Hand-over after the visit to the hobby electronics brand

They sell learning kits to clubs and schools and have them made under contract. They want a small tracked robot that follows a line by itself, sold ready built, with its boards open so that users can see the wiring and add to it. Plan for 10,000 a year. It is a middle-priced product: cost matters, but it must look and feel like a finished toy.

What it has to do:
- Follow black tape 19 mm wide on white board, indoors, on flat dry surfaces. It need not reverse.
- Move at 0.1 m/s or more on a straight with fresh cells. It is no racer.
- Run 1.5 hours on household cells, at 6 V nominal.
- Stay within 145 mm long and 120 mm wide, and under 250 g ready to run.

Their course is written for the Arduino Nano, so that module is fixed: 43.2 x 17.8 mm, two rows of 15 pins 15.24 mm apart, mini USB at one end. It must come out by hand for other projects, and its USB end must stay reachable. Spare holes for users' own parts should be on the usual 2.54 mm grid.

Handling is rough. Allow for 100 N from a hand leaning on the rear, 50 N pressed down over the front wheels, and 60 N when the module is pushed home. Somebody will hold a track still with the power on, and that must break nothing. One switch must stop the robot, even with the USB lead in. No lead may fit where it can do damage.

The maker is a general contract manufacturer of toys and small appliances. It has its own toolroom, moulding, light metalwork, decorating and assembly lines, and regular suppliers for fasteners, springs, pressings, turned parts, motors, circuit boards and packaging.

**Design reasoning**

I start with how little force the robot needs. At the 250 g limit it weighs 2.45 N. The hardest ordinary duty is a bend, with one track stopped and the other dragging the robot round. With friction of 0.8 and 90 mm of track on the floor, the skid moment is 0.8 x 2.45 x 0.09 / 4 = 0.044 N m. With the tracks 83 mm apart, the moving one must pull 0.5 N. The hands are the real loads: 100 N at the back, 50 N at the front, 60 N on the module.

**Two motors between two tracks**

Each track gets its own motor, switched fully on or off; stopping the inner one steers. One motor with a clutch for each track would need more moving parts, and actuators to work them.

The cheap choice is the 130-size brushed can: 25 mm long, with a 9 mm shaft and 3 mm terminals. Two end to end across the robot take 2 x 37 = 74 mm. Even at the full 120 mm width, tracks, screw heads, side walls and running gaps leave about 68 mm. Set one ahead of the other they would fit, but at different distances from the rear axle, which takes two different gear trains. So the motors lie lengthwise, side by side, and the drive must turn a corner. A crown gear does that, running on the gear pin nearer the motor.

The speed sets the ratio. The sprocket moves the track 12 x 7.98 = 96 mm a turn. On-off steering overshoots less at low speed, so I stay close to the 0.1 m/s asked. Stages of 10:35, 10:37, 10:37 and 8:25 give 150 to 1. At its rated 0.7 mN m the motor runs at 81% of 12,500 rpm, which gives 0.107 m/s. With the gears at 55% efficiency the sprocket has 0.057 N m, or 3.7 N of pull. The floor grips the whole robot at 0.8 x 2.45 = 2 N, so the tracks slip before the motors work hard.

The gears are sized for a held track. Stalled at 6 V, the motor would put 0.296 N m on the output gear, or 34 N at its 8.75 mm pitch radius. On 4 mm of face at module 0.7, with a form factor of about 0.35, that is 35 MPa in acetal, a little over half of yield. The earlier stages carry less and stay at module 0.5, and every spur stage has the same 11.9 mm centres. The train therefore folds back and forth on two 2 mm steel pins. The gears are moulded in acetal, with plain greased bearings. Left and right gearmotors are the same unit turned over.

**One frame, with stub axles**

A flat plate with bolted bearing blocks would need four blocks, their screws and some alignment. At 10,000 a year one ABS moulding is better: a 1.5 mm deck with side skirts, ribs and four axle bosses. It needs two slides in the mould for the skirts' outer faces. A through axle in the middle would run into the gearmotors, so the free wheels turn on headed steel shoulder screws from each side. Each shoulder is drawn onto a steel washer, so tightening cannot squeeze out the wheel's end play. The lock nuts sit in pockets behind the skirts.

A moulded hull closes the frame below the gearmotors. It and the deck's ribs trap the gearmotors, whose bearing bosses sit in saddles in the skirts. The hull clears the floor by 4.9 mm.

**Keeping a soft track on**

The track is one TPE loop with lugs inside, which both guide it and take the drive. The end wheels need a groove for them. A one-piece grooved wheel would need slides in its mould, so I split it in the groove: an inner half with four pegs and an outer half with eight holes. The outer half is the same at all six places. The middle wheels guide nothing, so they are that half alone. At the rear, twelve teeth stand in the groove and drive the lugs.

A tensioner would add a sliding axle on each side. Instead the loop is moulded 4.4 mm short in 271 mm. The rated 3.7 N of pull needs 1.85 N in each run; I estimate 2.3 N, still to be tested. A held track should jump a lug before anything else gives.

**Seeing the tape and feeding the module**

Three reflection sensors sit 17.8 mm apart. That is less than the tape's 19 mm, so the outer one finds the tape before the middle one loses it. Two pillars of the deck set their faces 3.8 mm above the floor. M4 washers under the pillars can lower them.

For 6 V I weigh four AA cells against four AAA. AA cells would run longer but weigh 92 g instead of 46 g, and the 250 g limit has no room for that. AAA it is, in a bought box with lid and switch, held on the deck by hook-and-loop tape.

Half-used cells may dip to about 3.6 V when both motors start, which would reset a module fed straight from them. A small step-up converter holds its input at 7.2 V, and its diode keeps USB power off the motors. The box switch therefore stops the robot with the lead in. Each motor has a low-side MOSFET and a resettable fuse; a third fuse, behind the battery plug, guards against a short. On the main board, keyed headers let each kind of plug go only on its own kind, one way round.

**Building and servicing it**

The gearmotors are built first. With the deck on its back, the axle nuts drop in, the gearmotors go between their guides, the motor leads are tied and the hull is screwed on. Wheels and tracks follow, then the sensor board from below and the main board, module and battery box from above. To change cells, the user peels the box off its tape and undoes one lid screw.

**What holds and what is open**

- Following the tape: the sensors' spacing suits it on paper. To be tested.
- Length and width: met, 128 mm over track and box of the 145 mm allowed, 106 mm over the rear screw heads of the 120 mm.
- Mass: missed. A rough tally of all the pieces comes to 246 g, and some 2 m of leads at 3 g a metre add 6 g, which makes 252 g. The fuses, the converter and the solder come on top. The two M4 screws and nuts that hold the sensor board are nylon: they carry only that board, and in steel they would weigh 11.4 g instead of 1.7 g. What is still over must come out of the mouldings; where they can spare it under the loads of a hand has to be worked out. The whole robot is then to be weighed, leads included.
- Speed: 0.107 m/s at rated torque with 6 V at the motor, but cells and fuses take some of that voltage. To be tested. It falls as the cells run down.
- Run time: 0.45 A for 1.5 hours is 0.68 Ah, close to what an AAA cell gives at that drain. To be tested.
- 100 N at the back: with the hand over the middle of the box, 92 N reaches the rear axle line, 46 N a side. It acts 10 mm outside the start of the acetal shaft's flats, and 460 N mm on 28 mm³ is 16 MPa. All 100 N on one side would give 36 MPa, against a yield of some 65 MPa for acetal, so the plain section bears it. The corner where the flats start, the box, the deck under it and the bearing bosses are to be tested.
- 50 N over the front wheels: 25 N a side, 5.5 mm from the shoulder's seat, gives about 100 MPa in the M3 thread's core. Tightening to 0.2 N m adds some 75 MPa and a twist, so it isn't shown to hold: the total has to be worked out against the yield of the headed steel. Deck and wheels are to be tested.
- 60 N on the module: the board stands on two screwed bosses and four rests. To be tested.
- Held track: the last stage's teeth hold at full stall torque. The rest of the train, the lug jump and the fuses' trip time are to be tested.
- One switch: met.
- Leads: missed. With the module in its sockets no plug fits where it can do damage, but once it is lifted out, the battery plug fits the bare pins under it. The cure is a three-way battery plug with its middle way blocked, keyed as now, on a header without its middle pin: on a full row of pins, the one in the middle stops it. The battery plug would also fit the module's six bare programming pins, so the module is bought without them, as programs go in by USB. A user with a separate programmer will have to solder them in, and that brings the risk back until the three-way plug is in, which those pins stop too. The two motor plugs can be swapped, and then the robot steers the wrong way; they and their headers must be marked left and right.
- Module: it lifts out of its sockets, and its USB end can be reached, though the battery lead arches close by and may have to be pushed aside. Nothing stops the module going in the wrong way round, which could damage it. The main board needs a post close to the module's plain end, to block the overhanging USB socket if it is turned round.
- Spare holes: met, both boards have them on the 2.54 mm grid.
- Cost: not costed.

Also open: the leads stand in loops that reach about 100 mm above the floor, which can snag, and must be shortened or tied down. The buyer must then be asked whether it looks and feels like a finished toy. There is no adjustment if the TPE relaxes; the pull left in an aged loop is to be tested, and the loop moulded shorter if that is too little.

The model that follows doesn't have the lighter mouldings, the three-way battery plug, the marks on the motor plugs and their headers, the module's post or the tidier leads yet. It can't be released until these are in and the robot weighs under 250 g.

design.py (build123d, millimetres) builds the pieces and their assembly, and ends with product, the parts list, where each made piece names the folder of its shop programs. Its other words: bodies: what moves as one, the first standing still; joins: how the copies of a body hold; joints: a tree, each at 0 in the pose drawn; holds_by: the pair that keeps a setting, or hand, or load; flexible: thin and springy; stops: copies that meet at the end of a range; couples: gears, screws, belts and cables; rolls: how it runs on the floor; cables: drawn only; order: each copy with the way it comes from, and how far; show: about six seconds of the product at work; along: threaded on before the wire is fixed; in_place: wound, tied or threaded where it sits; yearly: how many are made in a year; spec: the ratings, loads, sizes and flows of such a product; turn: leaves its place by turning; drives: what moves each axis; tolerances: datums, sizes and fits that matter, by piece. Part 1 of 2:

FILE: design.py
"""The nose points to -x, the left side is -y."""
import math
from functools import cache

from build123d import *


DRAFT, FINE_DRAFT = 1, 0.6  # on walls; on treads, journals and deep pins
END_PLAY, LEAD_IN = 0.2, 0.5
SIDES = (-1, 1)  # left, right

# Tracks
WHEEL_D, WHEEL_W, WHEEL_PITCH = 30, 20, 45
TRACK_W, TRACK_Y, BAND = 20.2, 41.5, 1.2
TRACK_STRETCH = 1.1  # moulded so much short at each end, 1.6 % of the loop; after the bearings' play 2.3 N stay in each run
TRACK_HALF = WHEEL_PITCH - TRACK_STRETCH
RIBS, RIB_H, RIB_ROOT, RIB_TIP = 68, 1.6, 1.2, 0.8
WINDOW_L, WINDOW_W, WINDOW_Y = 2.4, 1.4, 7.2  # in every second pad
RIDGE_W, RIDGE_H = 0.7, 0.25  # the fine tread on the pads
LONG_RIDGES, LONG_RIDGE_L, LONG_RIDGE_PITCH = 9, 2.2, 1.2  # between the windows
RIDGE_PAIRS, SHORT_RIDGE_L, PAIR_PITCH, PAIR_GAP = 4, 1.4, 3.2, 1  # on the other pads
LUG_W, LUG_TIP_W, LUG_H, LUG_ROOT, LUG_TIP = 2.6, 1.6, 2.1, 3.4, 1.8  # a guide and drive lug under every second pad, tapered both ways
LUGS, SPROCKET_TEETH = RIBS // 2, 12
LUG_PITCH = 4 * TRACK_HALF / (LUGS - SPROCKET_TEETH)
PITCH_R = SPROCKET_TEETH * LUG_PITCH / (2 * math.pi)
AXLE_Z = WHEEL_D / 2 + BAND + RIB_H

# Wheels: an outer half on every axle, and an idler or sprocket half behind it at the ends
HALF_W, RIM, WEB, HUB_D, WHEEL_BORE = 8.4, 1.2, 1.1, 7, 4.2
GROOVE = WHEEL_W - 2 * HALF_W
WEB_FACE, HUB_FACE = 6.8, 7.5  # from the back of the outer half
BEAD_R, BEAD_W, BEAD_H = 11.6, 1.1, 1
WEB_HOLES, WEB_HOLE_D, WEB_HOLE_R, PEG_D = 8, 3.6, 8.4, 3.6
TOOTH_ROOT_R, TOOTH_TIP_R, TOOTH_ROOT, TOOTH_TIP = 12.2, 14.7, 4.2, 3.4
SOCKET_WALL, PEG_CORE, INNER_HOLE_D = 2, 1.6, 4.6
PEG_END = HALF_W + GROOVE + WEB_FACE
INNER_HALF_Y, OUTER_HALF_Y = TRACK_Y - WHEEL_W / 2, TRACK_Y + GROOVE / 2
IDLER_HUB_BACK = 4.7
AXLE_D, AXLE_L = 4, 28
AXLE_THREAD, AXLE_THREAD_PITCH, AXLE_THREAD_RUN_OUT = 3, 0.5, 0.8
AXLE_HEAD_D, AXLE_HEAD_H, AXLE_HEAD_RIM, AXLE_KEY, AXLE_KEY_DEPTH = 6.2, 1.9, 0.6, 2, 1.4
AXLE_HEAD_Y = OUTER_HALF_Y + HUB_FACE + END_PLAY
SHOULDER_Y = {-WHEEL_PITCH: INNER_HALF_Y + IDLER_HUB_BACK - END_PLAY, 0: OUTER_HALF_Y - END_PLAY}  # where each free axle's shoulder seats on its washer
FRONT_SHOULDER_L, MIDDLE_SHOULDER_L = (AXLE_HEAD_Y - y for y in SHOULDER_Y.values())
WASHER_D, WASHER_BORE, WASHER_T, WASHER_SEAT, WASHER_PLAY = 7, 3.2, 0.5, 0.3, 0.15  # ISO 7089 M3, in a shallow seat

# Deck
DECK_FRONT, DECK_REAR, DECK_W, DECK_Z, DECK_T = -61.5, 62, 60, 36.4, 1.5
DECK_UNDER = DECK_Z - DECK_T
SKIRT_FRONT, SKIRT_REAR, SKIRT_Y, SKIRT_Z, SKIRT_T, REAR_WALL, SKIRT_BLEND = -51, 59.5, 28, 13.4, 1.2, 1.5, 4
POST_X, POST_Y, POST_D, POST_H, POST_BORE = -54.6, 23.4, 4.6, 5, 2.4
RING_X, RING_D, RING_H, RING_BORE = -31, 7.6, 2, 4.8
PANEL_FRONT, PANEL_W, PANEL_DEPTH, PANEL_CORNER = -45, 33, 0.2, 2
PANEL_Z = DECK_Z - PANEL_DEPTH
NOSE_HOLE_X, NOSE_HOLE_D = -51, 6.5
CROSS_Y, CROSS_L, CROSS_W = -9, 7, 2
CABLE_SLOT_X, CABLE_SLOT_Y, CABLE_SLOT_L, CABLE_SLOT_W = -20.2, 3.1, 6, 15.4  # behind the ribbon; it passes the five-way plug
TIE_W, TIE_T, TIE_HEAD, TIE_SPAN, TIE_GAP = 2.5, 1, (4.7, 5, 3.6), 7, 2.95  # a tie's loop holds a plate and one layer of leads
TIE_Y = (TIE_SPAN + TIE_T) / 2
DECK_TIE_X, TIE_SLOT_L, TIE_SLOT_W = -14.5, 3, 1.4  # two slots under the main board
DECK_RIB, FRAME_X, FRAME_Y, FRAME_H, FRONT_RIB_H = 1.4, -44, 17.5, 2, 9
MIDDLE_RIB_X, CLAMP_RIB_X = (-3, 3), (30, 52)
GUIDE_H, GUIDE_PLAY = 4, 0.05  # fins and cheeks on those ribs reach down beside the gearmotors
AXLE_BOSS_D, AXLE_HOLE = 8.6, 3.2
NUT_FLATS, NUT_HEX_T, NUT_T, NUT_PLAY, POCKET_WALL = 5.5, 2.4, 4, 0.3, 1.3  # pockets for ISO 10511 M3 lock nuts
NUT_Y = SKIRT_Y - 0.1
POCKET_BACK, POCKET_HALF = NUT_Y - NUT_T - NUT_PLAY, (NUT_FLATS + NUT_PLAY) / 2
PILOT, SCREW_HOLE = 1.75, 2.4  # for 2.2 tapping screws

# Lower hull
HULL_FRONT, HULL_STEP, HULL_NARROW_Y, HULL_WALL, HULL_EDGE = -17.6, 14, 24, 1.1, 2.4
HULL_RIB_X, HULL_PLAY = (-6, 24, 53), 0.15
HULL_CENTRE_SCREWS, HULL_CORNER_SCREWS = [(15, 0), (47, 0)], [(-13.2, -19.6), (-13.2, 19.6)]
HULL_SCREWS = HULL_CENTRE_SCREWS + HULL_CORNER_SCREWS
TOWER_D, TOWER_BORE, SPIGOT_H, PILLAR_D, PILLAR_CORE, PILLAR_GRIP = 7.9, 5.1, 0.9, 5.6, 3.2, 9

# Gearmotor: the output axis is z, and z = 0 is the floor of the case
MODULE, PRESSURE_ANGLE = 0.5, 20
PINION_TEETH, PINION_SHIFT, PINION_TIP_R, PINION_THINNING = 10, 0.3, 3.1, 0.05
WHEEL_TEETH, WHEEL_THINNING, CROWN_TEETH = 37, 0.07, 35
LAST_MODULE, LAST_PINION_TEETH, LAST_SHIFT, LAST_PINION_TIP_R = 0.7, 8, 0.5, 3.7  # coarser teeth on the same centres bear a blocked track
OUTPUT_TEETH, OUTPUT_TIP_R = 25, 9.5
LAST_RATIO, SPUR_RATIO, CROWN_RATIO = OUTPUT_TEETH / LAST_PINION_TEETH, WHEEL_TEETH / PINION_TEETH, CROWN_TEETH / PINION_TEETH
GEAR_RATIO = CROWN_RATIO * SPUR_RATIO**2 * LAST_RATIO  # 150 to 1
GEAR_CENTRES = MODULE * ((WHEEL_TEETH + PINION_TEETH) / 2 + PINION_SHIFT)
PIN_D, PIN_L, PIN_SEAT, GEAR_BORE, PIN_BOSS_D, GEAR_PLAY = 2, 20, 1.97, 2.15, 4, 0.15
STEP_FACE, OUTPUT_FACE, OUTPUT_WEB, OUTPUT_RIM_R = 2.2, 4, 1.8, 6.6
THRUST_D, THRUST_H = 3.6, 0.3  # a plain hub ends each pinion, so that no teeth rub on the next gear
GATE_R, GATE_WELL_D, GATE_WELL_H = 5, 3, 0.5  # the gate's pip lies in a well, outside the next pinion's teeth
CROWN_Z, CROWN_DISC, CROWN_R, CROWN_BORE = 3, 1.35, 9.6, 2.1  # the crown runs on its boss, where the mesh pushes it
CROWN_TOOTH_R, CROWN_TOOTH_H, CROWN_THINNING = (8.6, 9.55), 1.1, 0.13  # contact ratio 1.3, and 1.2 when it tilts on its pin
MOTOR_D, MOTOR_FLATS, MOTOR_L, MOTOR_CAP, MOTOR_BOSS_D, MOTOR_BOSS_H = 20.1, 15.1, 25, 5, 6.1, 1.6  # 130 can
MOTOR_SHAFT_D, MOTOR_SHAFT_L, MOTOR_TAB_Y, MOTOR_TAB_L = 2, 9, 6.6, 3
MOTOR_RPM, MOTOR_RATED, MOTOR_STALL, GEAR_EFFICIENCY = 12500, 0.0007, 0.0036, 0.55
MOTOR_X, MOTOR_Z, PINION_AT, PINION_L, PINION_BORE = -27.2, 7.6, 4.5, 4, 1.96
PINION_BORE_LIMITS = [-0.045, 0.02]  # the widest bore still grips the motor's shaft
FIRST_STEP_Z, SECOND_STEP_Z, OUTPUT_Z = 7.6, 11.1, 13.8
CASE_Y, CASE_WALL, CASE_HALF, CASE_ROOF, CASE_CORNER = 5.2, 1.2, 11.8, 18.2, 3
CASE_END = MOTOR_X - MOTOR_L - 0.1 - CASE_WALL
CASE_TOP, MOTOR_COVER_TOP = CASE_ROOF + CASE_WALL, 2 * MOTOR_Z + CASE_WALL
VENT_FROM, VENT_TO, VENT_W = -48, -30.5, 16  # windows that let the motor's heat out
CORNER_AT = CASE_HALF - CASE_CORNER
CASE_SCREWS = [(CORNER_AT, CORNER_AT), (MOTOR_X + CASE_CORNER, -CORNER_AT)]
CASE_PEGS = [(x, -y) for x, y in CASE_SCREWS]
CASE_PEG_D, CASE_PEG_H, PIN_Z, PIN_GRIP_Z = 2, 2.5, -0.2, 3.5
BEARING_D, BEARING_END, JOURNAL_D, JOURNAL_PLAY, SADDLE_PLAY = 10.2, 25.6, 7.1, 0.2, 0.05
SHAFT_D, SHAFT_FLATS, SHAFT_PILOT, SHAFT_PLAY = 6.9, 5.8, 2.3, 0.2
PIN_STOP = PIN_Z + PIN_L + END_PLAY  # the blind seats in cover and output gear shut both pins in
PIN_SOCKET = PIN_STOP - OUTPUT_Z
SHAFT_END = INNER_HALF_Y + HALF_W - CASE_Y
HULL_FLOOR, CASE_UPPER, CASE_INNER_Y = AXLE_Z - CASE_HALF, AXLE_Z + CASE_HALF, CASE_Y - CASE_WALL
SADDLE_R = (BEARING_D + SADDLE_PLAY) / 2

# Boards: places are (column, row) on the 2.54 grid
GRID, GRID_HOLE, BOARD_T, LEAD, HEADER_PIN, CONTACT_GAP = 2.54, 1, 1.6, 0.5, 0.64, 0.6
MAIN_FRONT, MAIN_REAR, MAIN_L, MAIN_TOP = -18.2, 15.8, 74, 42.7
MAIN_X0, MAIN_COLUMNS, MAIN_ROWS = -15, range(12), range(-12, 13)
CORNER_HOLE_D, CORNER_HOLES = 3.2, [(-14.8, -34), (-14.8, 34)]
MAIN_SCREWS, MAIN_RESTS = [(8, -1), (8, 8)], [(1.5, -9), (2.5, 3), (1.5, 11), (9, -10)]
BOARD_BOSS_D, BOARD_BOSS_FOOT, BOARD_REST_D = 4.8, 32.6, 2
MODULE_COLUMNS, MODULE_ROWS = (5, 11), range(-3, 12)
BATTERY_PINS, LEFT_MOTOR_PINS, RIGHT_MOTOR_PINS = [(0, -7), (0, -6)], [(0, -10), (0, -11)], [(4, -10), (3, -10)]  # plus, minus
SENSOR_PINS = [(0, row) for row in range(5, 10)]  # ground, three signals, 5 V
RIGHT_FET_PINS, LEFT_FET_PINS = ([(column, row) for row in (-10, -11, -12)] for column in (7, 10))  # gate, drain, source
FUSE_AT = (0, -8.5)
SOCKET_H, HEADER_BAR, HEADER_OUT, TAIL = 8.5, 2.5, 6, 3
PLUG_T, PLUG_H, BATTERY_PLUG_H = 3.8, 6.8, 14
WIDE_KEY, DEEP_KEY, KEY_PLAY = (0.8, PLUG_T / 2, 2), (0.2, GRID / 2, 0.7), 0.1  # from, to and width of the keys behind the white plugs and the battery's
KEY_PLACES = {2: [0], 5: [-GRID, GRID]}  # by the number of ways
NANO_W, NANO_L = 17.8, 43.2  # Arduino Nano
FET_W, FET_T, FET_H, FET_STAND = 6.5, 2.3, 6.1, 5.8  # TO-251
SENSOR_FRONT, SENSOR_REAR, SENSOR_BOARD_W, SENSOR_TOP = -61.5, -19.5, 56, 12.4
SENSOR_X0, SENSOR_COLUMNS, SENSOR_BOARD_ROWS = -57.5, range(15), range(-10, 11)
SENSOR_ROWS, SENSOR_L, SENSOR_W, SENSOR_H, SENSOR_CORNER = (-7, 0, 7), 10.2, 5.8, 7, 1.65  # Vishay TCRT5000
SENSOR_LEAD_PITCH, CLIP_Y, CLIP_HOLE, CLIP_T, CLIP_W, CLIP_BARB, PIP_AT = 5.5, 1.9, 2.5, 0.6, 1.2, 0.4, (4.65, 2.45)  # its leads, snap-in clips and locating pip
SENSOR_X = SENSOR_X0 + SENSOR_LEAD_PITCH / 2
RIBBON_PADS, RIBBON_TIE_X, TIE_HOLE = [(8, row) for row in range(2, -3, -1)], -28.6, 3
HANGERS, SPARE_HOLE, HANGER_HOLE, HANGER_KEEP_OUT = [(-50, 9.5), (-24, -9.5)], (-49.5, -9.5), 4.3, 5.6
HANGER_L, HANGER_NUT_FLATS, HANGER_NUT_T = 40, 7, 3.2
HANGER_PILLAR_D = 7.8  # two pillars of the deck hold the sensors 3.8 over the floor; M4 washers under them lower the board in steps of 0.8

# Battery box, lying on its lid
BOX_X, BOX_W, BOX_L, BOX_H, BOX_Z, BOX_WALL, LID_T = 41.6, 48, 63.5, 15, 38.2, 1.3, 1.2
LATCH_X, LATCH_W, LATCH_Z, LATCH_H = 11.6, 6.2, 1, 2.2
SWITCH_AT, SWITCH_SLOT, SWITCH_TRAVEL = (12.4, 27.6), (7.6, 3.8), 3
SWITCH_L, SWITCH_W, SWITCH_H, SLIDER_FOOT_W, SLIDER_FOOT_H = 11, 5.4, 4.5, 4.5, 1.5
CELL_D, CELL_L, CELL_PITCH, CELL_Z = 10.3, 44.3, 11.3, 7.6  # IEC LR03
CONTACT_T, CONTACT_NUB, SPRING_L = 0.3, 0.6, 4.5
CELL_X = [(k - 1.5) * CELL_PITCH for k in range(4)]
BAY_NEAR = BOX_WALL - BOX_L / 2
BAY_FAR = BAY_NEAR + 2 * CONTACT_T + CONTACT_NUB + CELL_L + SPRING_L
LID_SCREW_AT, LEAD_EXIT_X, LEAD_EXIT_Z = (0, 26), -16, 8
PAD_L, PAD_W, PAD_Y = 36, 20, 13  # hook-and-loop tape, clear of the lid's screw

UP = (Align.CENTER, Align.CENTER, Align.MIN)


def lean(height, draft=DRAFT):
    return abs(height) * math.tan(math.radians(draft))


def level(z, way=1):
    """A sketch plane at height z that looks up (1) or down (-1), with x as it is."""
    return Plane((0, 0, z), x_dir=(1, 0, 0), z_dir=(0, 0, way))


def boss(d, start, end, at=((0, 0),), draft=DRAFT, mode=Mode.ADD):
    """Round bosses or holes along z: d across at start, and narrowing toward end."""
    radii = [d / 2, d / 2 - lean(end - start, draft)][:: 1 if end > start else -1]
    with Locations(*[(x, y, min(start, end)) for x, y in at]):
        if draft:
            Cone(*radii, abs(end - start), align=UP, mode=mode)
        else:
            Cylinder(d / 2, abs(end - start), align=UP, mode=mode)


def pilot(d, start, end, at=((0, 0),)):
    """A cored hole for a tapping screw, d across at half its depth."""
    boss(d + lean(end - start, FINE_DRAFT), start, end, at, FINE_DRAFT, Mode.SUBTRACT)


def block(x0, x1, width, start, end, y=0, corner=0, draft=0, mode=Mode.ADD):
    """A block or pocket along z, of that outline at start, and narrowing toward end."""
    way = 1 if end > start else -1
    with BuildSketch(level(start, way)) as outline:
        with Locations(((x0 + x1) / 2, y * way)):
            RectangleRounded(x1 - x0, width, corner) if corner else Rectangle(x1 - x0, width)
    extrude(outline.sketch, abs(end - start), taper=draft, mode=mode)


def outboard(x, y, side):
    """The frame of a wheel or gearmotor: on the axle at x, y out from the middle, with z pointing outward."""
    return Location(Plane((x, side * y, AXLE_Z), x_dir=(1, 0, 0), z_dir=(0, side, 0)))


def main_spot(column, row):
    return MAIN_X0 + column * GRID, row * GRID


def sensor_spot(column, row):
    return SENSOR_X0 + column * GRID, row * GRID


# ---------------------------------------------------------------- chassis


def axle_boss_end(x):
    """The front bosses reach into the idlers, the middle ones out to their single wheels."""
    return SHOULDER_Y[x] - WASHER_T + WASHER_SEAT


def axle_bore(x):
    """The seat of an axle's washer and the hole for its thread, along z from the robot's middle."""
    floor = SHOULDER_Y[x] - WASHER_T
    with BuildPart() as bore:
        boss(AXLE_HOLE + 2 * lean(floor - NUT_Y, FINE_DRAFT), floor, NUT_Y - 0.5, draft=FINE_DRAFT)
        boss(WASHER_D + WASHER_PLAY + 0.1, axle_boss_end(x), floor, draft=10)
    return bore.part


def axle_boss(x):
    with BuildPart() as stub:
        boss(AXLE_BOSS_D, SKIRT_Y, axle_boss_end(x), draft=FINE_DRAFT)
    return stub.part


def case_outer_y(x):
    """The outer face of a gearmotor, which is lower over the motor."""
    return CASE_Y + (MOTOR_COVER_TOP if x < WHEEL_PITCH + MOTOR_X else CASE_TOP)


def guide_rib(x, thick, y0, y1, start, end, both=False):
    """A cross rib that guides a gearmotor in by a chamfer at y0, or at both its ends."""
    with BuildPart() as rib:
        block(x - thick / 2, x + thick / 2, abs(y1 - y0), start, end, y=(y0 + y1) / 2, draft=FINE_DRAFT)
        tips = rib.faces().sort_by_distance((x, y0, 2 * end - start)).filter_by(Plane.XY)[0].edges().filter_by(Axis.X)
        chamfer(tips if both else tips.sort_by_distance((x, y0, end))[0], LEAD_IN)
    return rib.part


def nut_tower():
    """An upright in the right skirt that carries an axle boss."""
    half, inner, outer = POCKET_HALF + POCKET_WALL, POCKET_BACK - POCKET_WALL, NUT_Y + POCKET_WALL
    with BuildPart() as tower:
        block(-half, half, outer - inner, DECK_UNDER, SKIRT_Z, y=(inner + outer) / 2, draft=FINE_DRAFT)
    return tower.part


def nut_pocket():
    """The room in that upright: open below, with a rib that stops the nut in line with its screw."""
    face = NUT_Y + lean(AXLE_Z - SKIRT_Z, FINE_DRAFT)
    middle = (POCKET_BACK + face) / 2
    with BuildPart() as pocket:
        block(-POCKET_HALF, POCKET_HALF, face - POCKET_BACK, SKIRT_Z, DECK_UNDER, y=middle, draft=FINE_DRAFT)
        block(-1.7, 1.7, 4, SKIRT_Z, AXLE_Z + 1.8, y=POCKET_BACK, draft=DRAFT)  # notch for the screw's tip
        block(-0.65, 0.65, NUT_T + 1.6, DECK_UNDER, AXLE_Z + NUT_FLATS / math.sqrt(3) + 0.05, y=middle, draft=FINE_DRAFT, mode=Mode.SUBTRACT)
    return pocket.part


def make_deck():
    tower, pocket = nut_tower(), nut_pocket()
    with BuildPart() as deck:
        # skirts and rear wall
        with BuildSketch(Plane.XZ) as side_view:
            with BuildLine():
                foot = lean(DECK_UNDER - SKIRT_Z)
                blend = (SKIRT_FRONT, DECK_UNDER - SKIRT_BLEND), (SKIRT_FRONT - SKIRT_BLEND, DECK_UNDER)
                Polyline(blend[1], (SKIRT_REAR, DECK_UNDER), (SKIRT_REAR - foot, SKIRT_Z), (SKIRT_FRONT + foot, SKIRT_Z), blend[0])
                RadiusArc(*blend, -SKIRT_BLEND - 0.5)
            make_face()
            fillet(side_view.vertices().group_by(Axis.Y)[0].sort_by(Axis.X)[0], 3)
        extrude(amount=SKIRT_Y, both=True)
        block(DECK_FRONT - 5, SKIRT_REAR - REAR_WALL, 2 * (SKIRT_Y - SKIRT_T), SKIRT_Z, DECK_UNDER, corner=0.8, draft=FINE_DRAFT, mode=Mode.SUBTRACT)
        # saddles for the gearmotors' bearing bosses
        with BuildSketch(Plane.XZ):
            with Locations((WHEEL_PITCH, AXLE_Z)):
                Circle(SADDLE_R)
                Polygon((-SADDLE_R - 0.7, -6), (SADDLE_R + 0.7, -6), (SADDLE_R, 0), (-SADDLE_R, 0), align=None)
        extrude(amount=DECK_W, both=True, mode=Mode.SUBTRACT)
        # plate
        block(DECK_FRONT, DECK_REAR, DECK_W, DECK_UNDER, DECK_Z, corner=1.5, draft=DRAFT)
        fillet(deck.faces().sort_by(Axis.Z)[-1].edges(), 0.5)
        block(PANEL_FRONT, MAIN_FRONT + PANEL_CORNER, PANEL_W, DECK_Z, PANEL_Z, corner=PANEL_CORNER, mode=Mode.SUBTRACT)
        # ribs that tie the axles' uprights together and hold the gearmotors down
        for side in SIDES:
            block(FRAME_X, MIDDLE_RIB_X[0], DECK_RIB, DECK_UNDER, DECK_UNDER - FRAME_H, y=side * FRAME_Y, draft=DRAFT)
        across = 2 * POCKET_BACK - POCKET_WALL
        ribs = [(FRAME_X, across, DECK_UNDER - FRONT_RIB_H), *[(x, across, CASE_UPPER) for x in MIDDLE_RIB_X], *[(x, 2 * FRAME_Y, CASE_UPPER) for x in CLAMP_RIB_X]]
        for x, length, foot in ribs:
            block(x - DECK_RIB / 2, x + DECK_RIB / 2, length, DECK_UNDER, foot, draft=FINE_DRAFT)
        # fins between the gearmotors and cheeks outside them, which locate them along their axles
        for x in (MIDDLE_RIB_X[0], CLAMP_RIB_X[0]):
            add(guide_rib(x, DECK_RIB, GUIDE_PLAY - CASE_INNER_Y, CASE_INNER_Y - GUIDE_PLAY, DECK_UNDER, CASE_UPPER - GUIDE_H, both=True))
        for x, wall in ((MIDDLE_RIB_X[0], across / 2), *[(x, SKIRT_Y - SKIRT_T / 2) for x in CLAMP_RIB_X]):
            for side in SIDES:
                add(guide_rib(x, DECK_RIB, side * (case_outer_y(x) + GUIDE_PLAY), side * wall, DECK_UNDER, CASE_UPPER - GUIDE_H))
        # pillars for the sensor board
        boss(HANGER_PILLAR_D, DECK_UNDER, SENSOR_TOP, HANGERS, FINE_DRAFT)
        boss(HANGER_HOLE + 2 * lean(DECK_Z - SENSOR_TOP, FINE_DRAFT), DECK_Z, SENSOR_TOP, HANGERS, FINE_DRAFT, Mode.SUBTRACT)
        boss(HANGER_HOLE + 0.6, SENSOR_TOP, SENSOR_TOP + 0.4, HANGERS, 45, Mode.SUBTRACT)
        # pillars for the lower hull, cored from above
        boss(PILLAR_D, DECK_UNDER, SKIRT_Z, HULL_SCREWS, FINE_DRAFT)
        boss(PILLAR_CORE, DECK_Z, SKIRT_Z + PILLAR_GRIP, HULL_SCREWS, mode=Mode.SUBTRACT)
        pilot(PILOT, SKIRT_Z, SKIRT_Z + PILLAR_GRIP, HULL_SCREWS)
        boss(PILOT + 0.8, SKIRT_Z, SKIRT_Z + 0.4, HULL_SCREWS, 45, Mode.SUBTRACT)
        # axle bosses, with nut pockets behind them
        for x in SHOULDER_Y:
            for side in SIDES:
                place = Location((x, 0, 0), (0, 0, 90 - 90 * side))
                add(place * tower)
                add(place * pocket, mode=Mode.SUBTRACT)
                add(outboard(x, 0, side) * axle_boss(x))
                add(outboard(x, 0, side) * axle_bore(x), mode=Mode.SUBTRACT)
        # posts, ring and openings of the nose
        posts = [(POST_X, side * POST_Y) for side in SIDES]
        boss(POST_D, DECK_Z, DECK_Z + POST_H, posts)
        boss(POST_BORE, DECK_Z + POST_H, DECK_Z - 0.5, posts, mode=Mode.SUBTRACT)
        boss(RING_D, PANEL_Z, DECK_Z + RING_H, [(RING_X, 0)], 3)
        boss(RING_BORE, DECK_Z + RING_H, DECK_Z - 0.5, [(RING_X, 0)], mode=Mode.SUBTRACT)
        with BuildSketch(level(DECK_UNDER)):
            with Locations((NOSE_HOLE_X, 0)):
                Circle(NOSE_HOLE_D / 2)
            with Locations((NOSE_HOLE_X, CROSS_Y)):
                RectangleRounded(CROSS_L, CROSS_W, 0.4)
                RectangleRounded(CROSS_W, CROSS_L, 0.4)
            with Locations((CABLE_SLOT_X, CABLE_SLOT_Y)):
                RectangleRounded(CABLE_SLOT_L, CABLE_SLOT_W, 0.8)
            with Locations(*[(DECK_TIE_X, side * TIE_Y) for side in SIDES]):
                RectangleRounded(TIE_SLOT_L, TIE_SLOT_W, 0.3)
        extrude(amount=DECK_T, mode=Mode.SUBTRACT)
        # bosses and rests under the main board
        under, screws = MAIN_TOP - BOARD_T, [main_spot(*p) for p in MAIN_SCREWS]
        boss(BOARD_BOSS_D, DECK_Z, under, screws)
        boss(BOARD_BOSS_D, DECK_UNDER, BOARD_BOSS_FOOT, screws)
        pilot(PILOT, under, BOARD_BOSS_FOOT, screws)
        boss(PILOT + 0.8, under, under - 0.4, screws, 45, Mode.SUBTRACT)
        boss(BOARD_REST_D, DECK_Z, under, [main_spot(*p) for p in MAIN_RESTS])
    return deck.part


def hull_tray(inset):
    """The outside of the lower hull, or with its wall as inset the room in it."""
    rear = SKIRT_REAR - lean(DECK_UNDER - SKIRT_Z) + 0.2
    with BuildPart() as tray:
        with BuildSketch(level(SKIRT_Z, -1)) as plan:
            half = [(HULL_FRONT + inset, HULL_NARROW_Y - inset), (HULL_STEP + inset, HULL_NARROW_Y - inset), (HULL_STEP + inset, SKIRT_Y - inset), (rear - inset, SKIRT_Y - inset)]
            Polygon(*[(x, -y) for x, y in half], *half[::-1], align=None)
            front, step, back = plan.vertices().group_by(Axis.X)
            inner = [v for v in step if abs(v.Y) < HULL_NARROW_Y + 1 - inset]
            outer = [v for v in step if abs(v.Y) > HULL_NARROW_Y + 1 - inset]
            fillet(front, 4.4 - inset)
            fillet([*outer, *back], 3 - inset)
            fillet(inner, 0.6 + inset)
        extrude(amount=SKIRT_Z - (HULL_FLOOR - HULL_WALL + inset), taper=DRAFT)
        fillet(tray.faces().sort_by(Axis.Z)[0].edges(), HULL_EDGE - inset)
    return tray.part


def make_lower_hull():
    with BuildPart() as hull:
        add(hull_tray(0))
        add(hull_tray(HULL_WALL), mode=Mode.SUBTRACT)
        # screw towers; the two in the middle part the gearmotors and centre on the deck's pillars
        boss(TOWER_D, HULL_FLOOR, SKIRT_Z + SPIGOT_H, HULL_CENTRE_SCREWS, FINE_DRAFT)
        chamfer(hull.edges().group_by(Axis.Z)[-1], LEAD_IN)
        boss(PILLAR_D - 0.05, SKIRT_Z + SPIGOT_H, SKIRT_Z, HULL_CENTRE_SCREWS, 6, Mode.SUBTRACT)
        boss(TOWER_D, HULL_FLOOR, SKIRT_Z, HULL_CORNER_SCREWS, FINE_DRAFT)
        boss(TOWER_BORE, HULL_FLOOR - HULL_WALL, SKIRT_Z - HULL_WALL, HULL_SCREWS, mode=Mode.SUBTRACT)
        boss(SCREW_HOLE, SKIRT_Z - HULL_WALL, SKIRT_Z, HULL_SCREWS, 0, Mode.SUBTRACT)
        # ribs that hold the gearmotors from the sides
        for side in SIDES:
            for x in HULL_RIB_X:
                wall = HULL_NARROW_Y if x < HULL_STEP else SKIRT_Y
                add(guide_rib(x, HULL_WALL, side * (case_outer_y(x) + HULL_PLAY), side * (wall - 0.8), HULL_FLOOR, SKIRT_Z - 1))
        # seats for their bearing bosses
        with Locations(Location((WHEEL_PITCH, 0, AXLE_Z), (90, 0, 0))):
            for side in SIDES:
                with Locations((0, 0, side * SKIRT_Y)):
                    Cylinder(BEARING_D / 2 + 0.1, 6, mode=Mode.SUBTRACT)
    return hull.part


# ---------------------------------------------------------------- running gear


def track_place(run):
    """A place on the inside of the track, run along its pitch line from over the front axle; y points outward."""
    straight, half_turn = 2 * TRACK_HALF, math.pi * PITCH_R
    laps, run = divmod(run, straight + half_turn)
    turned = math.degrees(max(run - straight, 0) / PITCH_R)
    return Rot(0, 0, 180 * laps) * Pos(min(run, straight) - TRACK_HALF, 0) * Rot(0, 0, -turned) * Pos(0, WHEEL_D / 2)


RIB_PLACES = [track_place(k * LUG_PITCH / 2) for k in range(RIBS)]
LUG_PLACES = [track_place((k + 0.75) * LUG_PITCH) for k in range(LUGS)]
PLAIN_PLACES = [track_place((k + 0.25) * LUG_PITCH) for k in range(LUGS)]


@cache
def track_band():
    """The ribbed loop, without its lugs and windows."""
    with BuildPart() as band:
        with BuildSketch():
            SlotCenterToCenter(2 * TRACK_HALF, WHEEL_D + 2 * BAND)
            with Locations(*RIB_PLACES):
                Polygon((-RIB_ROOT / 2, BAND - 0.1), (RIB_ROOT / 2, BAND - 0.1), (RIB_TIP / 2, BAND + RIB_H), (-RIB_TIP / 2, BAND + RIB_H), align=None)
            SlotCenterToCenter(2 * TRACK_HALF, WHEEL_D, mode=Mode.SUBTRACT)
        extrude(amount=TRACK_W / 2, both=True)
    return band.part


def track_lug():
    with BuildPart() as lug:
        for y, length, width in ((0.2, LUG_ROOT, LUG_W), (-LUG_H, LUG_TIP, LUG_TIP_W)):
            with BuildSketch(Plane.XZ.offset(-y)):
                Rectangle(length, width)
        loft()
    return lug.part


def tread_ridges(length, across):
    """The ridges of one pad, at those places across it."""
    with BuildPart() as ridges:
        with BuildSketch(Plane.YZ):
            with Locations(*[(BAND, z) for z in across]):
                Polygon((-0.1, -RIDGE_W / 2), (RIDGE_H, 0), (-0.1, RIDGE_W / 2), align=None)
        extrude(amount=length / 2, both=True)
    return ridges.part


def make_track():
    row = lambda count, pitch: [(k - (count - 1) / 2) * pitch for k in range(count)]
    lug, long_ridges = track_lug(), tread_ridges(LONG_RIDGE_L, row(LONG_RIDGES, LONG_RIDGE_PITCH))
    short_ridges = tread_ridges(SHORT_RIDGE_L, [pair + z for pair in row(RIDGE_PAIRS, PAIR_PITCH) for z in row(2, PAIR_GAP)])
    with BuildPart() as track:
        add(track_band())
        with Locations(*LUG_PLACES):
            with Locations(*[(0, BAND / 2, side * WINDOW_Y) for side in SIDES]):
                Box(WINDOW_L, BAND + 0.6, WINDOW_W, mode=Mode.SUBTRACT)
            add(lug)
            add(long_ridges)
        with Locations(*PLAIN_PLACES):
            add(short_ridges)
    return track.part


def drum(web_face):
    """Tread and web of a wheel half; the tread is widest at its outer edge, and chamfered where the lugs pass."""
    r, web_back = WHEEL_D / 2, web_face - WEB
    with BuildPart() as half:
        if web_face < HALF_W:
            boss(WHEEL_D, HALF_W, 0, draft=FINE_DRAFT)
            chamfer(half.edges().group_by(Axis.Z)[0], LEAD_IN)
            boss(2 * (r - RIM), HALF_W, web_face, draft=8, mode=Mode.SUBTRACT)
        else:
            boss(WHEEL_D, HALF_W - LEAD_IN, 0, draft=FINE_DRAFT)
            boss(WHEEL_D, HALF_W - LEAD_IN, HALF_W, draft=45)
        boss(2 * (r - RIM), 0, web_back, mode=Mode.SUBTRACT)
        fillet(half.edges().filter_by_position(Axis.Z, web_back - 0.01, web_back + 0.01), 0.5)
    return half.part


def web_holes(every=1, first=0):
    return [(WEB_HOLE_R * math.cos(a), WEB_HOLE_R * math.sin(a)) for a in (2 * math.pi * (k + 1) / WEB_HOLES for k in range(first, WEB_HOLES, every))]


def make_wheel():
    with BuildPart() as wheel:
        add(drum(WEB_FACE))
        boss(HUB_D, WEB_FACE - WEB, 0)
        boss(HUB_D, WEB_FACE, HUB_FACE, draft=8)
        with BuildSketch(Plane.XZ) as bead:
            with Locations((BEAD_R, WEB_FACE)):
                Trapezoid(BEAD_W + 0.3, BEAD_H, 80, align=(Align.CENTER, Align.MIN))
            fillet(bead.vertices().group_by(Axis.Y)[-1], 0.4)
        revolve(axis=Axis.Z)
        boss(WEB_HOLE_D, WEB_FACE - WEB, WEB_FACE, web_holes(), 0, Mode.SUBTRACT)
        boss(WEB_HOLE_D + 0.6, WEB_FACE - WEB, WEB_FACE - WEB + 0.3, web_holes(), 45, Mode.SUBTRACT)
        boss(WHEEL_BORE + 2 * lean(HUB_FACE, FINE_DRAFT), 0, HUB_FACE, draft=FINE_DRAFT, mode=Mode.SUBTRACT)
    return wheel.part


def inner_half():
    """Drum, spacing hub and the four pegs that key the outer half."""
    with BuildPart() as half:
        add(drum(HALF_W))
        boss(HUB_D, HALF_W, HALF_W + GROOVE)
        boss(PEG_D, HALF_W, PEG_END, web_holes(2), FINE_DRAFT)
        chamfer(half.edges().group_by(Axis.Z)[-1], 0.3)
        boss(PEG_CORE, HALF_W - WEB, PEG_END - 2, web_holes(2), FINE_DRAFT, Mode.SUBTRACT)
        boss(INNER_HOLE_D, HALF_W - WEB, HALF_W, web_holes(2, 1), 0, Mode.SUBTRACT)
    return half.part


def make_idler():
    with BuildPart() as idler:
        add(inner_half())
        boss(HUB_D, HALF_W - WEB, IDLER_HUB_BACK)
        boss(WHEEL_BORE + 2 * lean(HALF_W + GROOVE - IDLER_HUB_BACK, FINE_DRAFT), IDLER_HUB_BACK, HALF_W + GROOVE, draft=FINE_DRAFT, mode=Mode.SUBTRACT)
    return idler.part


def shaft_end(start, end, play=0):
    """The end of the output shaft with its two flats, or with play the socket for it."""
    with BuildSketch(level(start)) as section:
        Circle((SHAFT_D + play) / 2)
        Rectangle(SHAFT_FLATS + play, 2 * SHAFT_D, mode=Mode.INTERSECT)
    return extrude(section.sketch, end - start, taper=FINE_DRAFT, mode=Mode.PRIVATE)


def make_sprocket():
    with BuildPart() as sprocket:
        add(inner_half())
        with BuildSketch(level(HALF_W - LEAD_IN)):
            Circle(TOOTH_ROOT_R)
            with PolarLocations(0, SPROCKET_TEETH, start_angle=270 / SPROCKET_TEETH):
                Polygon((TOOTH_ROOT_R - 0.4, -TOOTH_ROOT / 2), (TOOTH_TIP_R, -TOOTH_TIP / 2), (TOOTH_TIP_R, TOOTH_TIP / 2), (TOOTH_ROOT_R - 0.4, TOOTH_ROOT / 2), align=None)
        extrude(amount=LEAD_IN + GROOVE, taper=DRAFT)
        boss(2 * (TOOTH_ROOT_R - 1), HALF_W + GROOVE, HALF_W - LEAD_IN, mode=Mode.SUBTRACT)
        add(inner_half())
        boss(SHAFT_D + 2 * SOCKET_WALL, HALF_W - WEB, 0)
        boss(SHAFT_D + 2 * SOCKET_WALL, HALF_W, HALF_W + RIM)
        add(shaft_end(0, HALF_W, SHAFT_PLAY), mode=Mode.SUBTRACT)
        boss(SHAFT_D + 1, 0, 0.9, draft=45, mode=Mode.SUBTRACT)
        boss(3.2, HALF_W, HALF_W + GROOVE, draft=0, mode=Mode.SUBTRACT)  # for a 2.9 tapping screw
    return sprocket.part


def shoulder_screw(shoulder):
    """A wheel turns on the shoulder, whose end is drawn onto a steel washer: tightening can't take up the wheel's end play."""
    r, tip = AXLE_HEAD_D / 2, -AXLE_L
    with BuildPart() as screw:
        with BuildSketch(Plane.XZ):
            with BuildLine():
                crown = (AXLE_KEY * 0.7, AXLE_HEAD_H)
                Polyline(crown, (0, AXLE_HEAD_H), (0, tip), (AXLE_THREAD / 2 - 0.4, tip), (AXLE_THREAD / 2, tip + 0.4), (AXLE_THREAD / 2, -shoulder), (AXLE_D / 2, -shoulder), (AXLE_D / 2, 0), (r, 0), (r, AXLE_HEAD_RIM))
                RadiusArc((r, AXLE_HEAD_RIM), crown, -r)
            make_face()
        revolve(axis=Axis.Z)
        with BuildSketch(level(AXLE_HEAD_H, -1)):
            RegularPolygon(AXLE_KEY / 2, 6, major_radius=False)
        extrude(amount=AXLE_KEY_DEPTH, mode=Mode.SUBTRACT)
    return screw.part


def make_axle_screw():
    return shoulder_screw(FRONT_SHOULDER_L)


def make_middle_axle_screw():
    return shoulder_screw(MIDDLE_SHOULDER_L)


# ---------------------------------------------------------------- gearmotor


def half_tooth(q, teeth, shift, thinning, module=MODULE):
    """Half the angle that an involute tooth spans at radius q."""
    angle, r = math.radians(PRESSURE_ANGLE), module * teeth / 2
    involute = lambda a: math.tan(a) - a
    thick = module * (math.pi / 2 + 2 * shift * math.tan(angle)) - thinning
    return thick / (2 * r) + involute(angle) - involute(math.acos(min(r * math.cos(angle) / q, 1)))


@cache
def spur_outline(teeth, shift, tip_r, thinning, module=MODULE):
    """Involute teeth, one of them on the x axis."""
    r = module * teeth / 2
    base, root = r * math.cos(math.radians(PRESSURE_ANGLE)), r - module * (1.25 - shift)
    half = lambda q: half_tooth(q, teeth, shift, thinning, module)
    radii = [base, base + 0.4 * (tip_r - base), tip_r]
    with BuildSketch() as outline:
        with BuildLine():
            for k in range(teeth):
                at = lambda q, hand, n=k: (q * math.cos(2 * math.pi * n / teeth + hand * half(q)), q * math.sin(2 * math.pi * n / teeth + hand * half(q)))
                Line(at(root, -1), at(base, -1))
                ThreePointArc(*[at(q, -1) for q in radii])
                Line(at(tip_r, -1), at(tip_r, 1))
                ThreePointArc(*[at(q, 1) for q in radii[::-1]])
                Polyline(at(base, 1), at(root, 1), at(root, -1, k + 1))
        make_face()
    return outline.sketch


def pinion_outline():
    return spur_outline(PINION_TEETH, PINION_SHIFT, PINION_TIP_R, PINION_THINNING)


def wheel_outline():
    return spur_outline(WHEEL_TEETH, 0, MODULE * (WHEEL_TEETH / 2 + 1), WHEEL_THINNING)


def gear_bore(d, length):
    """A bore with a lead-in at its lower end."""
    boss(d, 0, length, draft=0, mode=Mode.SUBTRACT)
    boss(d + 0.6, 0, 0.3, draft=45, mode=Mode.SUBTRACT)


def make_motor_pinion():
    with BuildPart() as pinion:
        extrude(pinion_outline(), PINION_L)
        gear_bore(PINION_BORE, PINION_L)
    return pinion.part


def geared_hub(pinion, length):
    """A pinion that ends in a plain thrust face."""
    extrude(pinion, length - THRUST_H)
    boss(THRUST_D, length - THRUST_H, length, draft=0)


def gate_well():
    boss(GATE_WELL_D, 0, GATE_WELL_H, [(GATE_R, 0)], 20, Mode.SUBTRACT)


def crown_tooth_width(r, z):
    """At each radius the crown is a rack that fits the motor's pinion, so its flanks lean more toward the rim."""
    rolling = r / CROWN_RATIO
    angle = math.acos(MODULE * PINION_TEETH / 2 * math.cos(math.radians(PRESSURE_ANGLE)) / rolling)
    gap = 2 * rolling * (math.pi / PINION_TEETH - half_tooth(rolling, PINION_TEETH, PINION_SHIFT, PINION_THINNING))
    return gap - CROWN_THINNING + 2 * (MOTOR_Z - CROWN_Z - z - rolling) * math.tan(angle)


def make_crown_gear():
    length, top = SECOND_STEP_Z - GEAR_PLAY - CROWN_Z, CROWN_DISC + CROWN_TOOTH_H
    with BuildPart() as tooth:
        for r in CROWN_TOOTH_R:
            root, tip = crown_tooth_width(r, CROWN_DISC) / 2, crown_tooth_width(r, top) / 2
            with BuildSketch(Plane.YZ.offset(r)):
                Polygon((-root, CROWN_DISC), (root, CROWN_DISC), (tip, top), (-tip, top), align=None)
        loft(ruled=True)
    with BuildPart() as gear:
        geared_hub(pinion_outline(), length)
        boss(2 * CROWN_R, 0, CROWN_DISC, draft=0)
        with PolarLocations(0, CROWN_TEETH):
            add(tooth.part)
        gear_bore(CROWN_BORE, length)
    return gear.part


def step_gear(pinion, length):
    with BuildPart() as gear:
        extrude(wheel_outline(), STEP_FACE)
        geared_hub(pinion, length)
        gear_bore(GEAR_BORE, length)
        gate_well()
    return gear.part


def make_first_step_gear():
    return step_gear(pinion_outline(), OUTPUT_Z - GEAR_PLAY - FIRST_STEP_Z)


def make_second_step_gear():
    pinion = spur_outline(LAST_PINION_TEETH, LAST_SHIFT, LAST_PINION_TIP_R, PINION_THINNING, LAST_MODULE)
    return step_gear(pinion, CASE_ROOF - GEAR_PLAY - SECOND_STEP_Z)


def make_output_gear():
    collar, journal, end = CASE_ROOF - GEAR_PLAY - OUTPUT_Z, INNER_HALF_Y - CASE_Y - OUTPUT_Z, SHAFT_END - OUTPUT_Z
    with BuildPart() as gear:
        extrude(spur_outline(OUTPUT_TEETH, 0, OUTPUT_TIP_R, WHEEL_THINNING, LAST_MODULE), OUTPUT_FACE)
        boss(2 * OUTPUT_RIM_R, OUTPUT_FACE, OUTPUT_WEB, mode=Mode.SUBTRACT)
        boss(JOURNAL_D + 2, OUTPUT_WEB, collar)
        boss(JOURNAL_D, collar, journal, draft=FINE_DRAFT)
        add(shaft_end(journal, end))
        chamfer(gear.edges().group_by(Axis.Z)[-1], 0.3)
        gear_bore(GEAR_BORE, PIN_SOCKET)
        gate_well()
        pilot(SHAFT_PILOT, end, PIN_SOCKET + CASE_WALL)
        boss(SHAFT_PILOT + 0.8, end, end - 0.4, draft=45, mode=Mode.SUBTRACT)
    return gear.part


def case_rooms(way, gear_depth, motor_depth):
    """The rooms for the gears and the motor in one half of the case, with the seats in the walls between."""
    half, front = CASE_HALF - CASE_WALL, MOTOR_X + CASE_WALL
    with BuildPart() as rooms:
        with BuildSketch(level(MOTOR_Z, way)) as plan:
            with Locations(((front + half) / 2, 0)):
                Rectangle(half - front, 2 * half)
            chamfer(plan.vertices(), 6.4)
        extrude(amount=gear_depth, taper=DRAFT)
        block(CASE_END + CASE_WALL - 0.1, MOTOR_X + 0.1, 2 * half, MOTOR_Z, MOTOR_Z + way * motor_depth, corner=0.5, draft=FINE_DRAFT)
        block(VENT_FROM, VENT_TO, VENT_W, MOTOR_Z, MOTOR_Z + way * (motor_depth + CASE_WALL), corner=2)
        with BuildSketch(Plane.YZ.offset(CASE_END - 1)):
            with Locations((0, MOTOR_Z)):
                Circle(MOTOR_BOSS_D / 2 + 0.05)
        extrude(amount=front + 2 - CASE_END)
        with Locations(*[(CASE_END + CASE_WALL / 2, side * MOTOR_TAB_Y, MOTOR_Z) for side in SIDES]):
            Box(2 * CASE_WALL, 2, 3.2)  # for the terminals
    return rooms.part


def make_gear_case():
    pins = [(0, 0), (-GEAR_CENTRES, 0)]
    with BuildPart() as case:
        block(CASE_END, CASE_HALF, 2 * CASE_HALF, MOTOR_Z, -CASE_WALL, corner=CASE_CORNER / 2, draft=DRAFT)
        fillet(case.faces().sort_by(Axis.Z)[0].edges(), 0.6)
        add(case_rooms(-1, MOTOR_Z, MOTOR_Z), mode=Mode.SUBTRACT)
        boss(PIN_BOSS_D + 0.1, 0, FIRST_STEP_Z - GEAR_PLAY, pins[:1], FINE_DRAFT)
        boss(PIN_BOSS_D + 0.6, 0, CROWN_Z, pins[1:])
        boss(PIN_SEAT, PIN_Z, PIN_GRIP_Z, pins, 0, Mode.SUBTRACT)
        boss(PIN_D + 2 * lean(FIRST_STEP_Z - PIN_GRIP_Z, FINE_DRAFT), FIRST_STEP_Z, PIN_GRIP_Z, pins, FINE_DRAFT, Mode.SUBTRACT)
        for pin, top in zip(pins, (FIRST_STEP_Z - GEAR_PLAY, CROWN_Z)):
            boss(PIN_SEAT + 0.6, top, top - 0.3, [pin], 45, Mode.SUBTRACT)
        boss(SCREW_HOLE + 2 * lean(MOTOR_Z + CASE_WALL, FINE_DRAFT), MOTOR_Z, -CASE_WALL, CASE_SCREWS, FINE_DRAFT, Mode.SUBTRACT)
        boss(CASE_PEG_D, MOTOR_Z, MOTOR_Z + CASE_PEG_H, CASE_PEGS)
        chamfer(case.edges().group_by(Axis.Z)[-1], 0.3)
        boss(SCREW_HOLE + 0.3, -CASE_WALL, MOTOR_Z - CASE_WALL, CASE_PEGS, mode=Mode.SUBTRACT)  # cores the corners under the pegs
    return case.part


def cover_outside():
    with BuildPart() as outside:
        block(CASE_END, CASE_HALF, 2 * CASE_HALF, MOTOR_Z, CASE_TOP, corner=CASE_CORNER / 2, draft=DRAFT)
        fillet(outside.faces().sort_by(Axis.Z)[-1].edges(), 0.6)
        block(CASE_END - 2, MOTOR_X - 0.4, 3 * CASE_HALF, CASE_TOP, MOTOR_COVER_TOP, draft=DRAFT, mode=Mode.SUBTRACT)  # lower over the motor
    return outside.part


def make_gear_cover():
    with BuildPart() as cover:
        add(cover_outside())
        add(case_rooms(1, CASE_ROOF - MOTOR_Z, MOTOR_Z), mode=Mode.SUBTRACT)
        boss(BEARING_D, CASE_TOP, BEARING_END, draft=FINE_DRAFT)
        boss(JOURNAL_D + JOURNAL_PLAY, CASE_ROOF, BEARING_END, draft=FINE_DRAFT, mode=Mode.SUBTRACT)
        boss(JOURNAL_D + JOURNAL_PLAY + 0.6, CASE_ROOF, CASE_ROOF + 0.4, draft=45, mode=Mode.SUBTRACT)
        boss(PIN_BOSS_D + 0.4, CASE_TOP, PIN_STOP + 1, [(-GEAR_CENTRES, 0)])
        boss(PIN_D + 0.1, CASE_ROOF, PIN_STOP, [(-GEAR_CENTRES, 0)], 0, Mode.SUBTRACT)
        boss(PIN_D + 0.7, CASE_ROOF, CASE_ROOF + 0.3, [(-GEAR_CENTRES, 0)], 45, Mode.SUBTRACT)
        pilot(PILOT, MOTOR_Z, CASE_ROOF, CASE_SCREWS)
        boss(CASE_PEG_D + 0.1, MOTOR_Z, CASE_ROOF, CASE_PEGS, FINE_DRAFT, Mode.SUBTRACT)
        boss(CASE_PEG_D + 0.6, MOTOR_Z, MOTOR_Z + 0.45, CASE_PEGS + CASE_SCREWS, 45, Mode.SUBTRACT)
    return cover.part


def make_motor():
    with BuildPart() as motor:
        for less, top, length in ((0, 0, MOTOR_L - MOTOR_CAP), (1, MOTOR_CAP - MOTOR_L, MOTOR_CAP)):  # can, end cap
            with BuildSketch(level(top)):
                Circle((MOTOR_D - less) / 2)
                Rectangle(MOTOR_D + 1, MOTOR_FLATS - less, mode=Mode.INTERSECT)
            extrude(amount=-length)
        fillet(motor.faces().sort_by(Axis.Z)[-1].edges(), 0.9)
        boss(MOTOR_BOSS_D, -MOTOR_L - MOTOR_TAB_L / 2, MOTOR_BOSS_H, draft=0)
        boss(MOTOR_SHAFT_D + 0.04, -MOTOR_BOSS_H - 1, MOTOR_BOSS_H, draft=0, mode=Mode.SUBTRACT)
        with Locations(*[(side * MOTOR_TAB_Y, 0, -MOTOR_L - MOTOR_TAB_L) for side in SIDES]):
            Box(0.4, 2, MOTOR_TAB_L, align=UP)  # terminals
    return motor.part


def make_motor_shaft():
    with BuildPart() as shaft:
        boss(MOTOR_SHAFT_D, -MOTOR_BOSS_H - 0.9, MOTOR_SHAFT_L, draft=0)
        chamfer(shaft.edges().group_by(Axis.Z)[-1], 0.2)
    return shaft.part


# ---------------------------------------------------------------- boards and what stands on them


def main_grid():
    """The holes of the main board. The field under the module is left plain for screws and small parts."""
    plain = lambda column, row: MODULE_COLUMNS[0] < column < MODULE_COLUMNS[1] and MODULE_ROWS[0] < row <= MODULE_ROWS[-1]
    return [(column, row) for column in MAIN_COLUMNS for row in MAIN_ROWS if not plain(column, row) and math.dist((column, row), FUSE_AT) > 1]

def make_main_board():
    with BuildPart() as board:
        with BuildSketch():
            with Locations(((MAIN_FRONT + MAIN_REAR) / 2, 0)):
                RectangleRounded(MAIN_REAR - MAIN_FRONT, MAIN_L, 1)
            with Locations(*[main_spot(*p) for p in main_grid()]):
                Circle(GRID_HOLE / 2, mode=Mode.SUBTRACT)
            with Locations(*CORNER_HOLES):
                Circle(CORNER_HOLE_D / 2, mode=Mode.SUBTRACT)
            with Locations(*[main_spot(*p) for p in MAIN_SCREWS]):
                Circle(SCREW_HOLE / 2, mode=Mode.SUBTRACT)
        extrude(amount=BOARD_T)
    return board.part


def sensor_board_holes():
    """The screw holes, seen from the parts side, which faces the floor."""
    return [(x, -y) for x, y in [*HANGERS, SPARE_HOLE]]


def sensor_leads(row):
    """Anode, cathode, collector and emitter of the sensor on that row: the lamp is at its chamfered end, and anode and collector share a long side."""
    return [(SENSOR_X + along * SENSOR_LEAD_PITCH / 2, (row + across / 2) * GRID) for along, across in ((-1, -1), (-1, 1), (1, -1), (1, 1))]


CLIP_HOLES = [(SENSOR_X, row * GRID + side * CLIP_Y) for row in SENSOR_ROWS for side in SIDES]
PIP_HOLES = [(SENSOR_X + PIP_AT[0], row * GRID + PIP_AT[1]) for row in SENSOR_ROWS]
TIE_HOLES = [(RIBBON_TIE_X, side * TIE_Y) for side in SIDES]


def sensor_grid():
    """The grid is left out round the screws and the tie, and under the sensors."""
    clear = lambda p, holes, room: all(math.dist(sensor_spot(*p), hole) > room for hole in holes)
    covered = lambda p: sensor_spot(*p)[0] < SENSOR_X + SENSOR_L / 2 and any(abs(p[1] - row) * GRID < SENSOR_W / 2 for row in SENSOR_ROWS)
    places = [(column, row) for column in SENSOR_COLUMNS for row in SENSOR_BOARD_ROWS]
    return [p for p in places if clear(p, sensor_board_holes(), HANGER_KEEP_OUT) and clear(p, TIE_HOLES, TIE_HOLE) and not covered(p)]


def make_sensor_board():
    small = [*[sensor_spot(*p) for p in sensor_grid()], *[lead for row in SENSOR_ROWS for lead in sensor_leads(row)], *PIP_HOLES]
    with BuildPart() as board:
        with BuildSketch():
            with Locations(((SENSOR_FRONT + SENSOR_REAR) / 2, 0)):
                RectangleRounded(SENSOR_REAR - SENSOR_FRONT, SENSOR_BOARD_W, 1)
            for places, d in ((small, GRID_HOLE), (CLIP_HOLES, CLIP_HOLE), (TIE_HOLES, TIE_HOLE), (sensor_board_holes(), HANGER_HOLE)):
                with Locations(*places):
                    Circle(d / 2, mode=Mode.SUBTRACT)
        extrude(amount=BOARD_T)
    return board.part


def make_reflection_sensor():
    """Its long axis lies along the line, with the lamp in front."""
    back, hook = SENSOR_W / 2, -BOARD_T - 0.05
    with BuildPart() as sensor:
        Box(SENSOR_L, SENSOR_W, SENSOR_H - 1.8, align=UP)
        chamfer(sensor.edges().filter_by(Axis.Z).group_by(Axis.X)[0], SENSOR_CORNER)
        Box(0.8, SENSOR_W, SENSOR_H, align=UP)  # light barrier
        boss(3, 0, SENSOR_H - 0.1, [(-2.2, 0), (2.2, 0)], 0)  # lamp, detector
        fillet(sensor.edges().filter_by(GeomType.CIRCLE).group_by(Axis.Z)[-1], 1.3)
        with GridLocations(SENSOR_LEAD_PITCH, GRID, 2, 2):
            Box(LEAD, LEAD, TAIL, align=(Align.CENTER, Align.CENTER, Align.MAX))
        with BuildSketch(Plane.YZ):  # clips
            Polygon((back - CLIP_T, 0), (back - CLIP_T, -TAIL), (back - 0.2, -TAIL), (back + CLIP_BARB, hook), (back, hook), (back, 0), align=None)
            mirror(about=Plane.YZ)
        extrude(amount=CLIP_W / 2, both=True)
        boss(GRID_HOLE - 0.2, 0, -0.6, [PIP_AT])
    return sensor.part


def pin_header(ways, key):
    """2.54 pitch, 0.64 square pins, in a row along y. Keys behind the pins let only its own kind of plug on, one way round."""
    with BuildPart() as header:
        with GridLocations(0, GRID, 1, ways):
            Box(GRID - 0.04, GRID, HEADER_BAR, align=UP)
            with Locations((0, 0, -TAIL)):
                Box(HEADER_PIN, HEADER_PIN, TAIL + HEADER_BAR + HEADER_OUT, align=UP)
        chamfer(header.edges().filter_by(Axis.Z).filter_by(lambda e: abs(e.length - HEADER_BAR) < 0.01), 0.3)
        for y in KEY_PLACES[ways]:
            block(*key, 0, HEADER_BAR + HEADER_OUT, y)
        chamfer(header.faces().group_by(Axis.Z)[-1].edges(), 0.2)
    return header.part


def make_two_way_header():
    return pin_header(2, WIDE_KEY)


def make_five_way_header():
    return pin_header(5, WIDE_KEY)


def make_battery_header():
    return pin_header(2, DEEP_KEY)


def crimp_plug(ways, thick, height, key, flanged):
    """A housing with its contacts, which grip a header's pins; the wires enter at the top."""
    length = ways * GRID + (0.6 if flanged else 0)
    key_from, _, key_w = key
    with BuildPart() as plug:
        Box(thick, length, height, align=UP)
        with GridLocations(0, GRID, 1, ways):
            Box(CONTACT_GAP, HEADER_PIN, HEADER_OUT + 0.1, align=UP, mode=Mode.SUBTRACT)
            with Locations((-thick / 2, 0, 0.4 * height)):
                Box(0.6, 1.1, 2, mode=Mode.SUBTRACT)  # window of the contact's barb
        if flanged:
            with Locations((0, 0, height - 0.9)):
                Box(thick, length + 1.2, 0.9, align=UP)  # finger flange
            with Locations((-thick / 2, 0, 0)):
                Box(1, 1, height - 2, align=UP)  # rib
        with GridLocations(0, GRID, 1, ways):
            with Locations((0, 0, height - 0.5)):
                Box(1.8, 1.8, 0.5, align=UP, mode=Mode.SUBTRACT)
        for y in KEY_PLACES[ways]:
            block(key_from - KEY_PLAY, thick, key_w + 2 * KEY_PLAY, 0, HEADER_OUT + KEY_PLAY, y, mode=Mode.SUBTRACT)  # keyway
    return plug.part


def make_motor_plug():
    return crimp_plug(2, PLUG_T, PLUG_H, WIDE_KEY, True)


def make_sensor_plug():
    return crimp_plug(5, PLUG_T, PLUG_H, WIDE_KEY, True)


def make_battery_plug():
    return crimp_plug(2, GRID, BATTERY_PLUG_H, DEEP_KEY, False)


def make_socket_strip():
    ways = len(MODULE_ROWS)
    with BuildPart() as strip:
        Box(GRID - 0.04, ways * GRID, SOCKET_H, align=UP)
        with GridLocations(0, GRID, 1, ways):
            Box(0.25, 0.6, TAIL, align=(Align.CENTER, Align.CENTER, Align.MAX))
            with Locations((0, 0, SOCKET_H - HEADER_OUT - 0.5)):
                Box(CONTACT_GAP, HEADER_PIN, HEADER_OUT + 0.5, align=UP, mode=Mode.SUBTRACT)  # the contacts spring apart for a pin
    return strip.part


def module_pin_places():
    """The module's two rows of 15, and the six holes for programming pins, which stay empty: the battery plug would fit such pins."""
    rows = [p.position for p in GridLocations((MODULE_COLUMNS[1] - MODULE_COLUMNS[0]) * GRID, GRID, 2, len(MODULE_ROWS)).local_locations]
    return [(p.X, p.Y) for p in rows], [(k * GRID, (n - 7.5) * GRID) for k in (-1, 0, 1) for n in (0, 1)]


CHIP_AT, BUTTON_AT, USB_AT = Location((0.8, 7.5, BOARD_T), (0, 0, 45)), Pos(0, -1.8, BOARD_T), Pos(0, NANO_L / 2 - 2.7, BOARD_T)
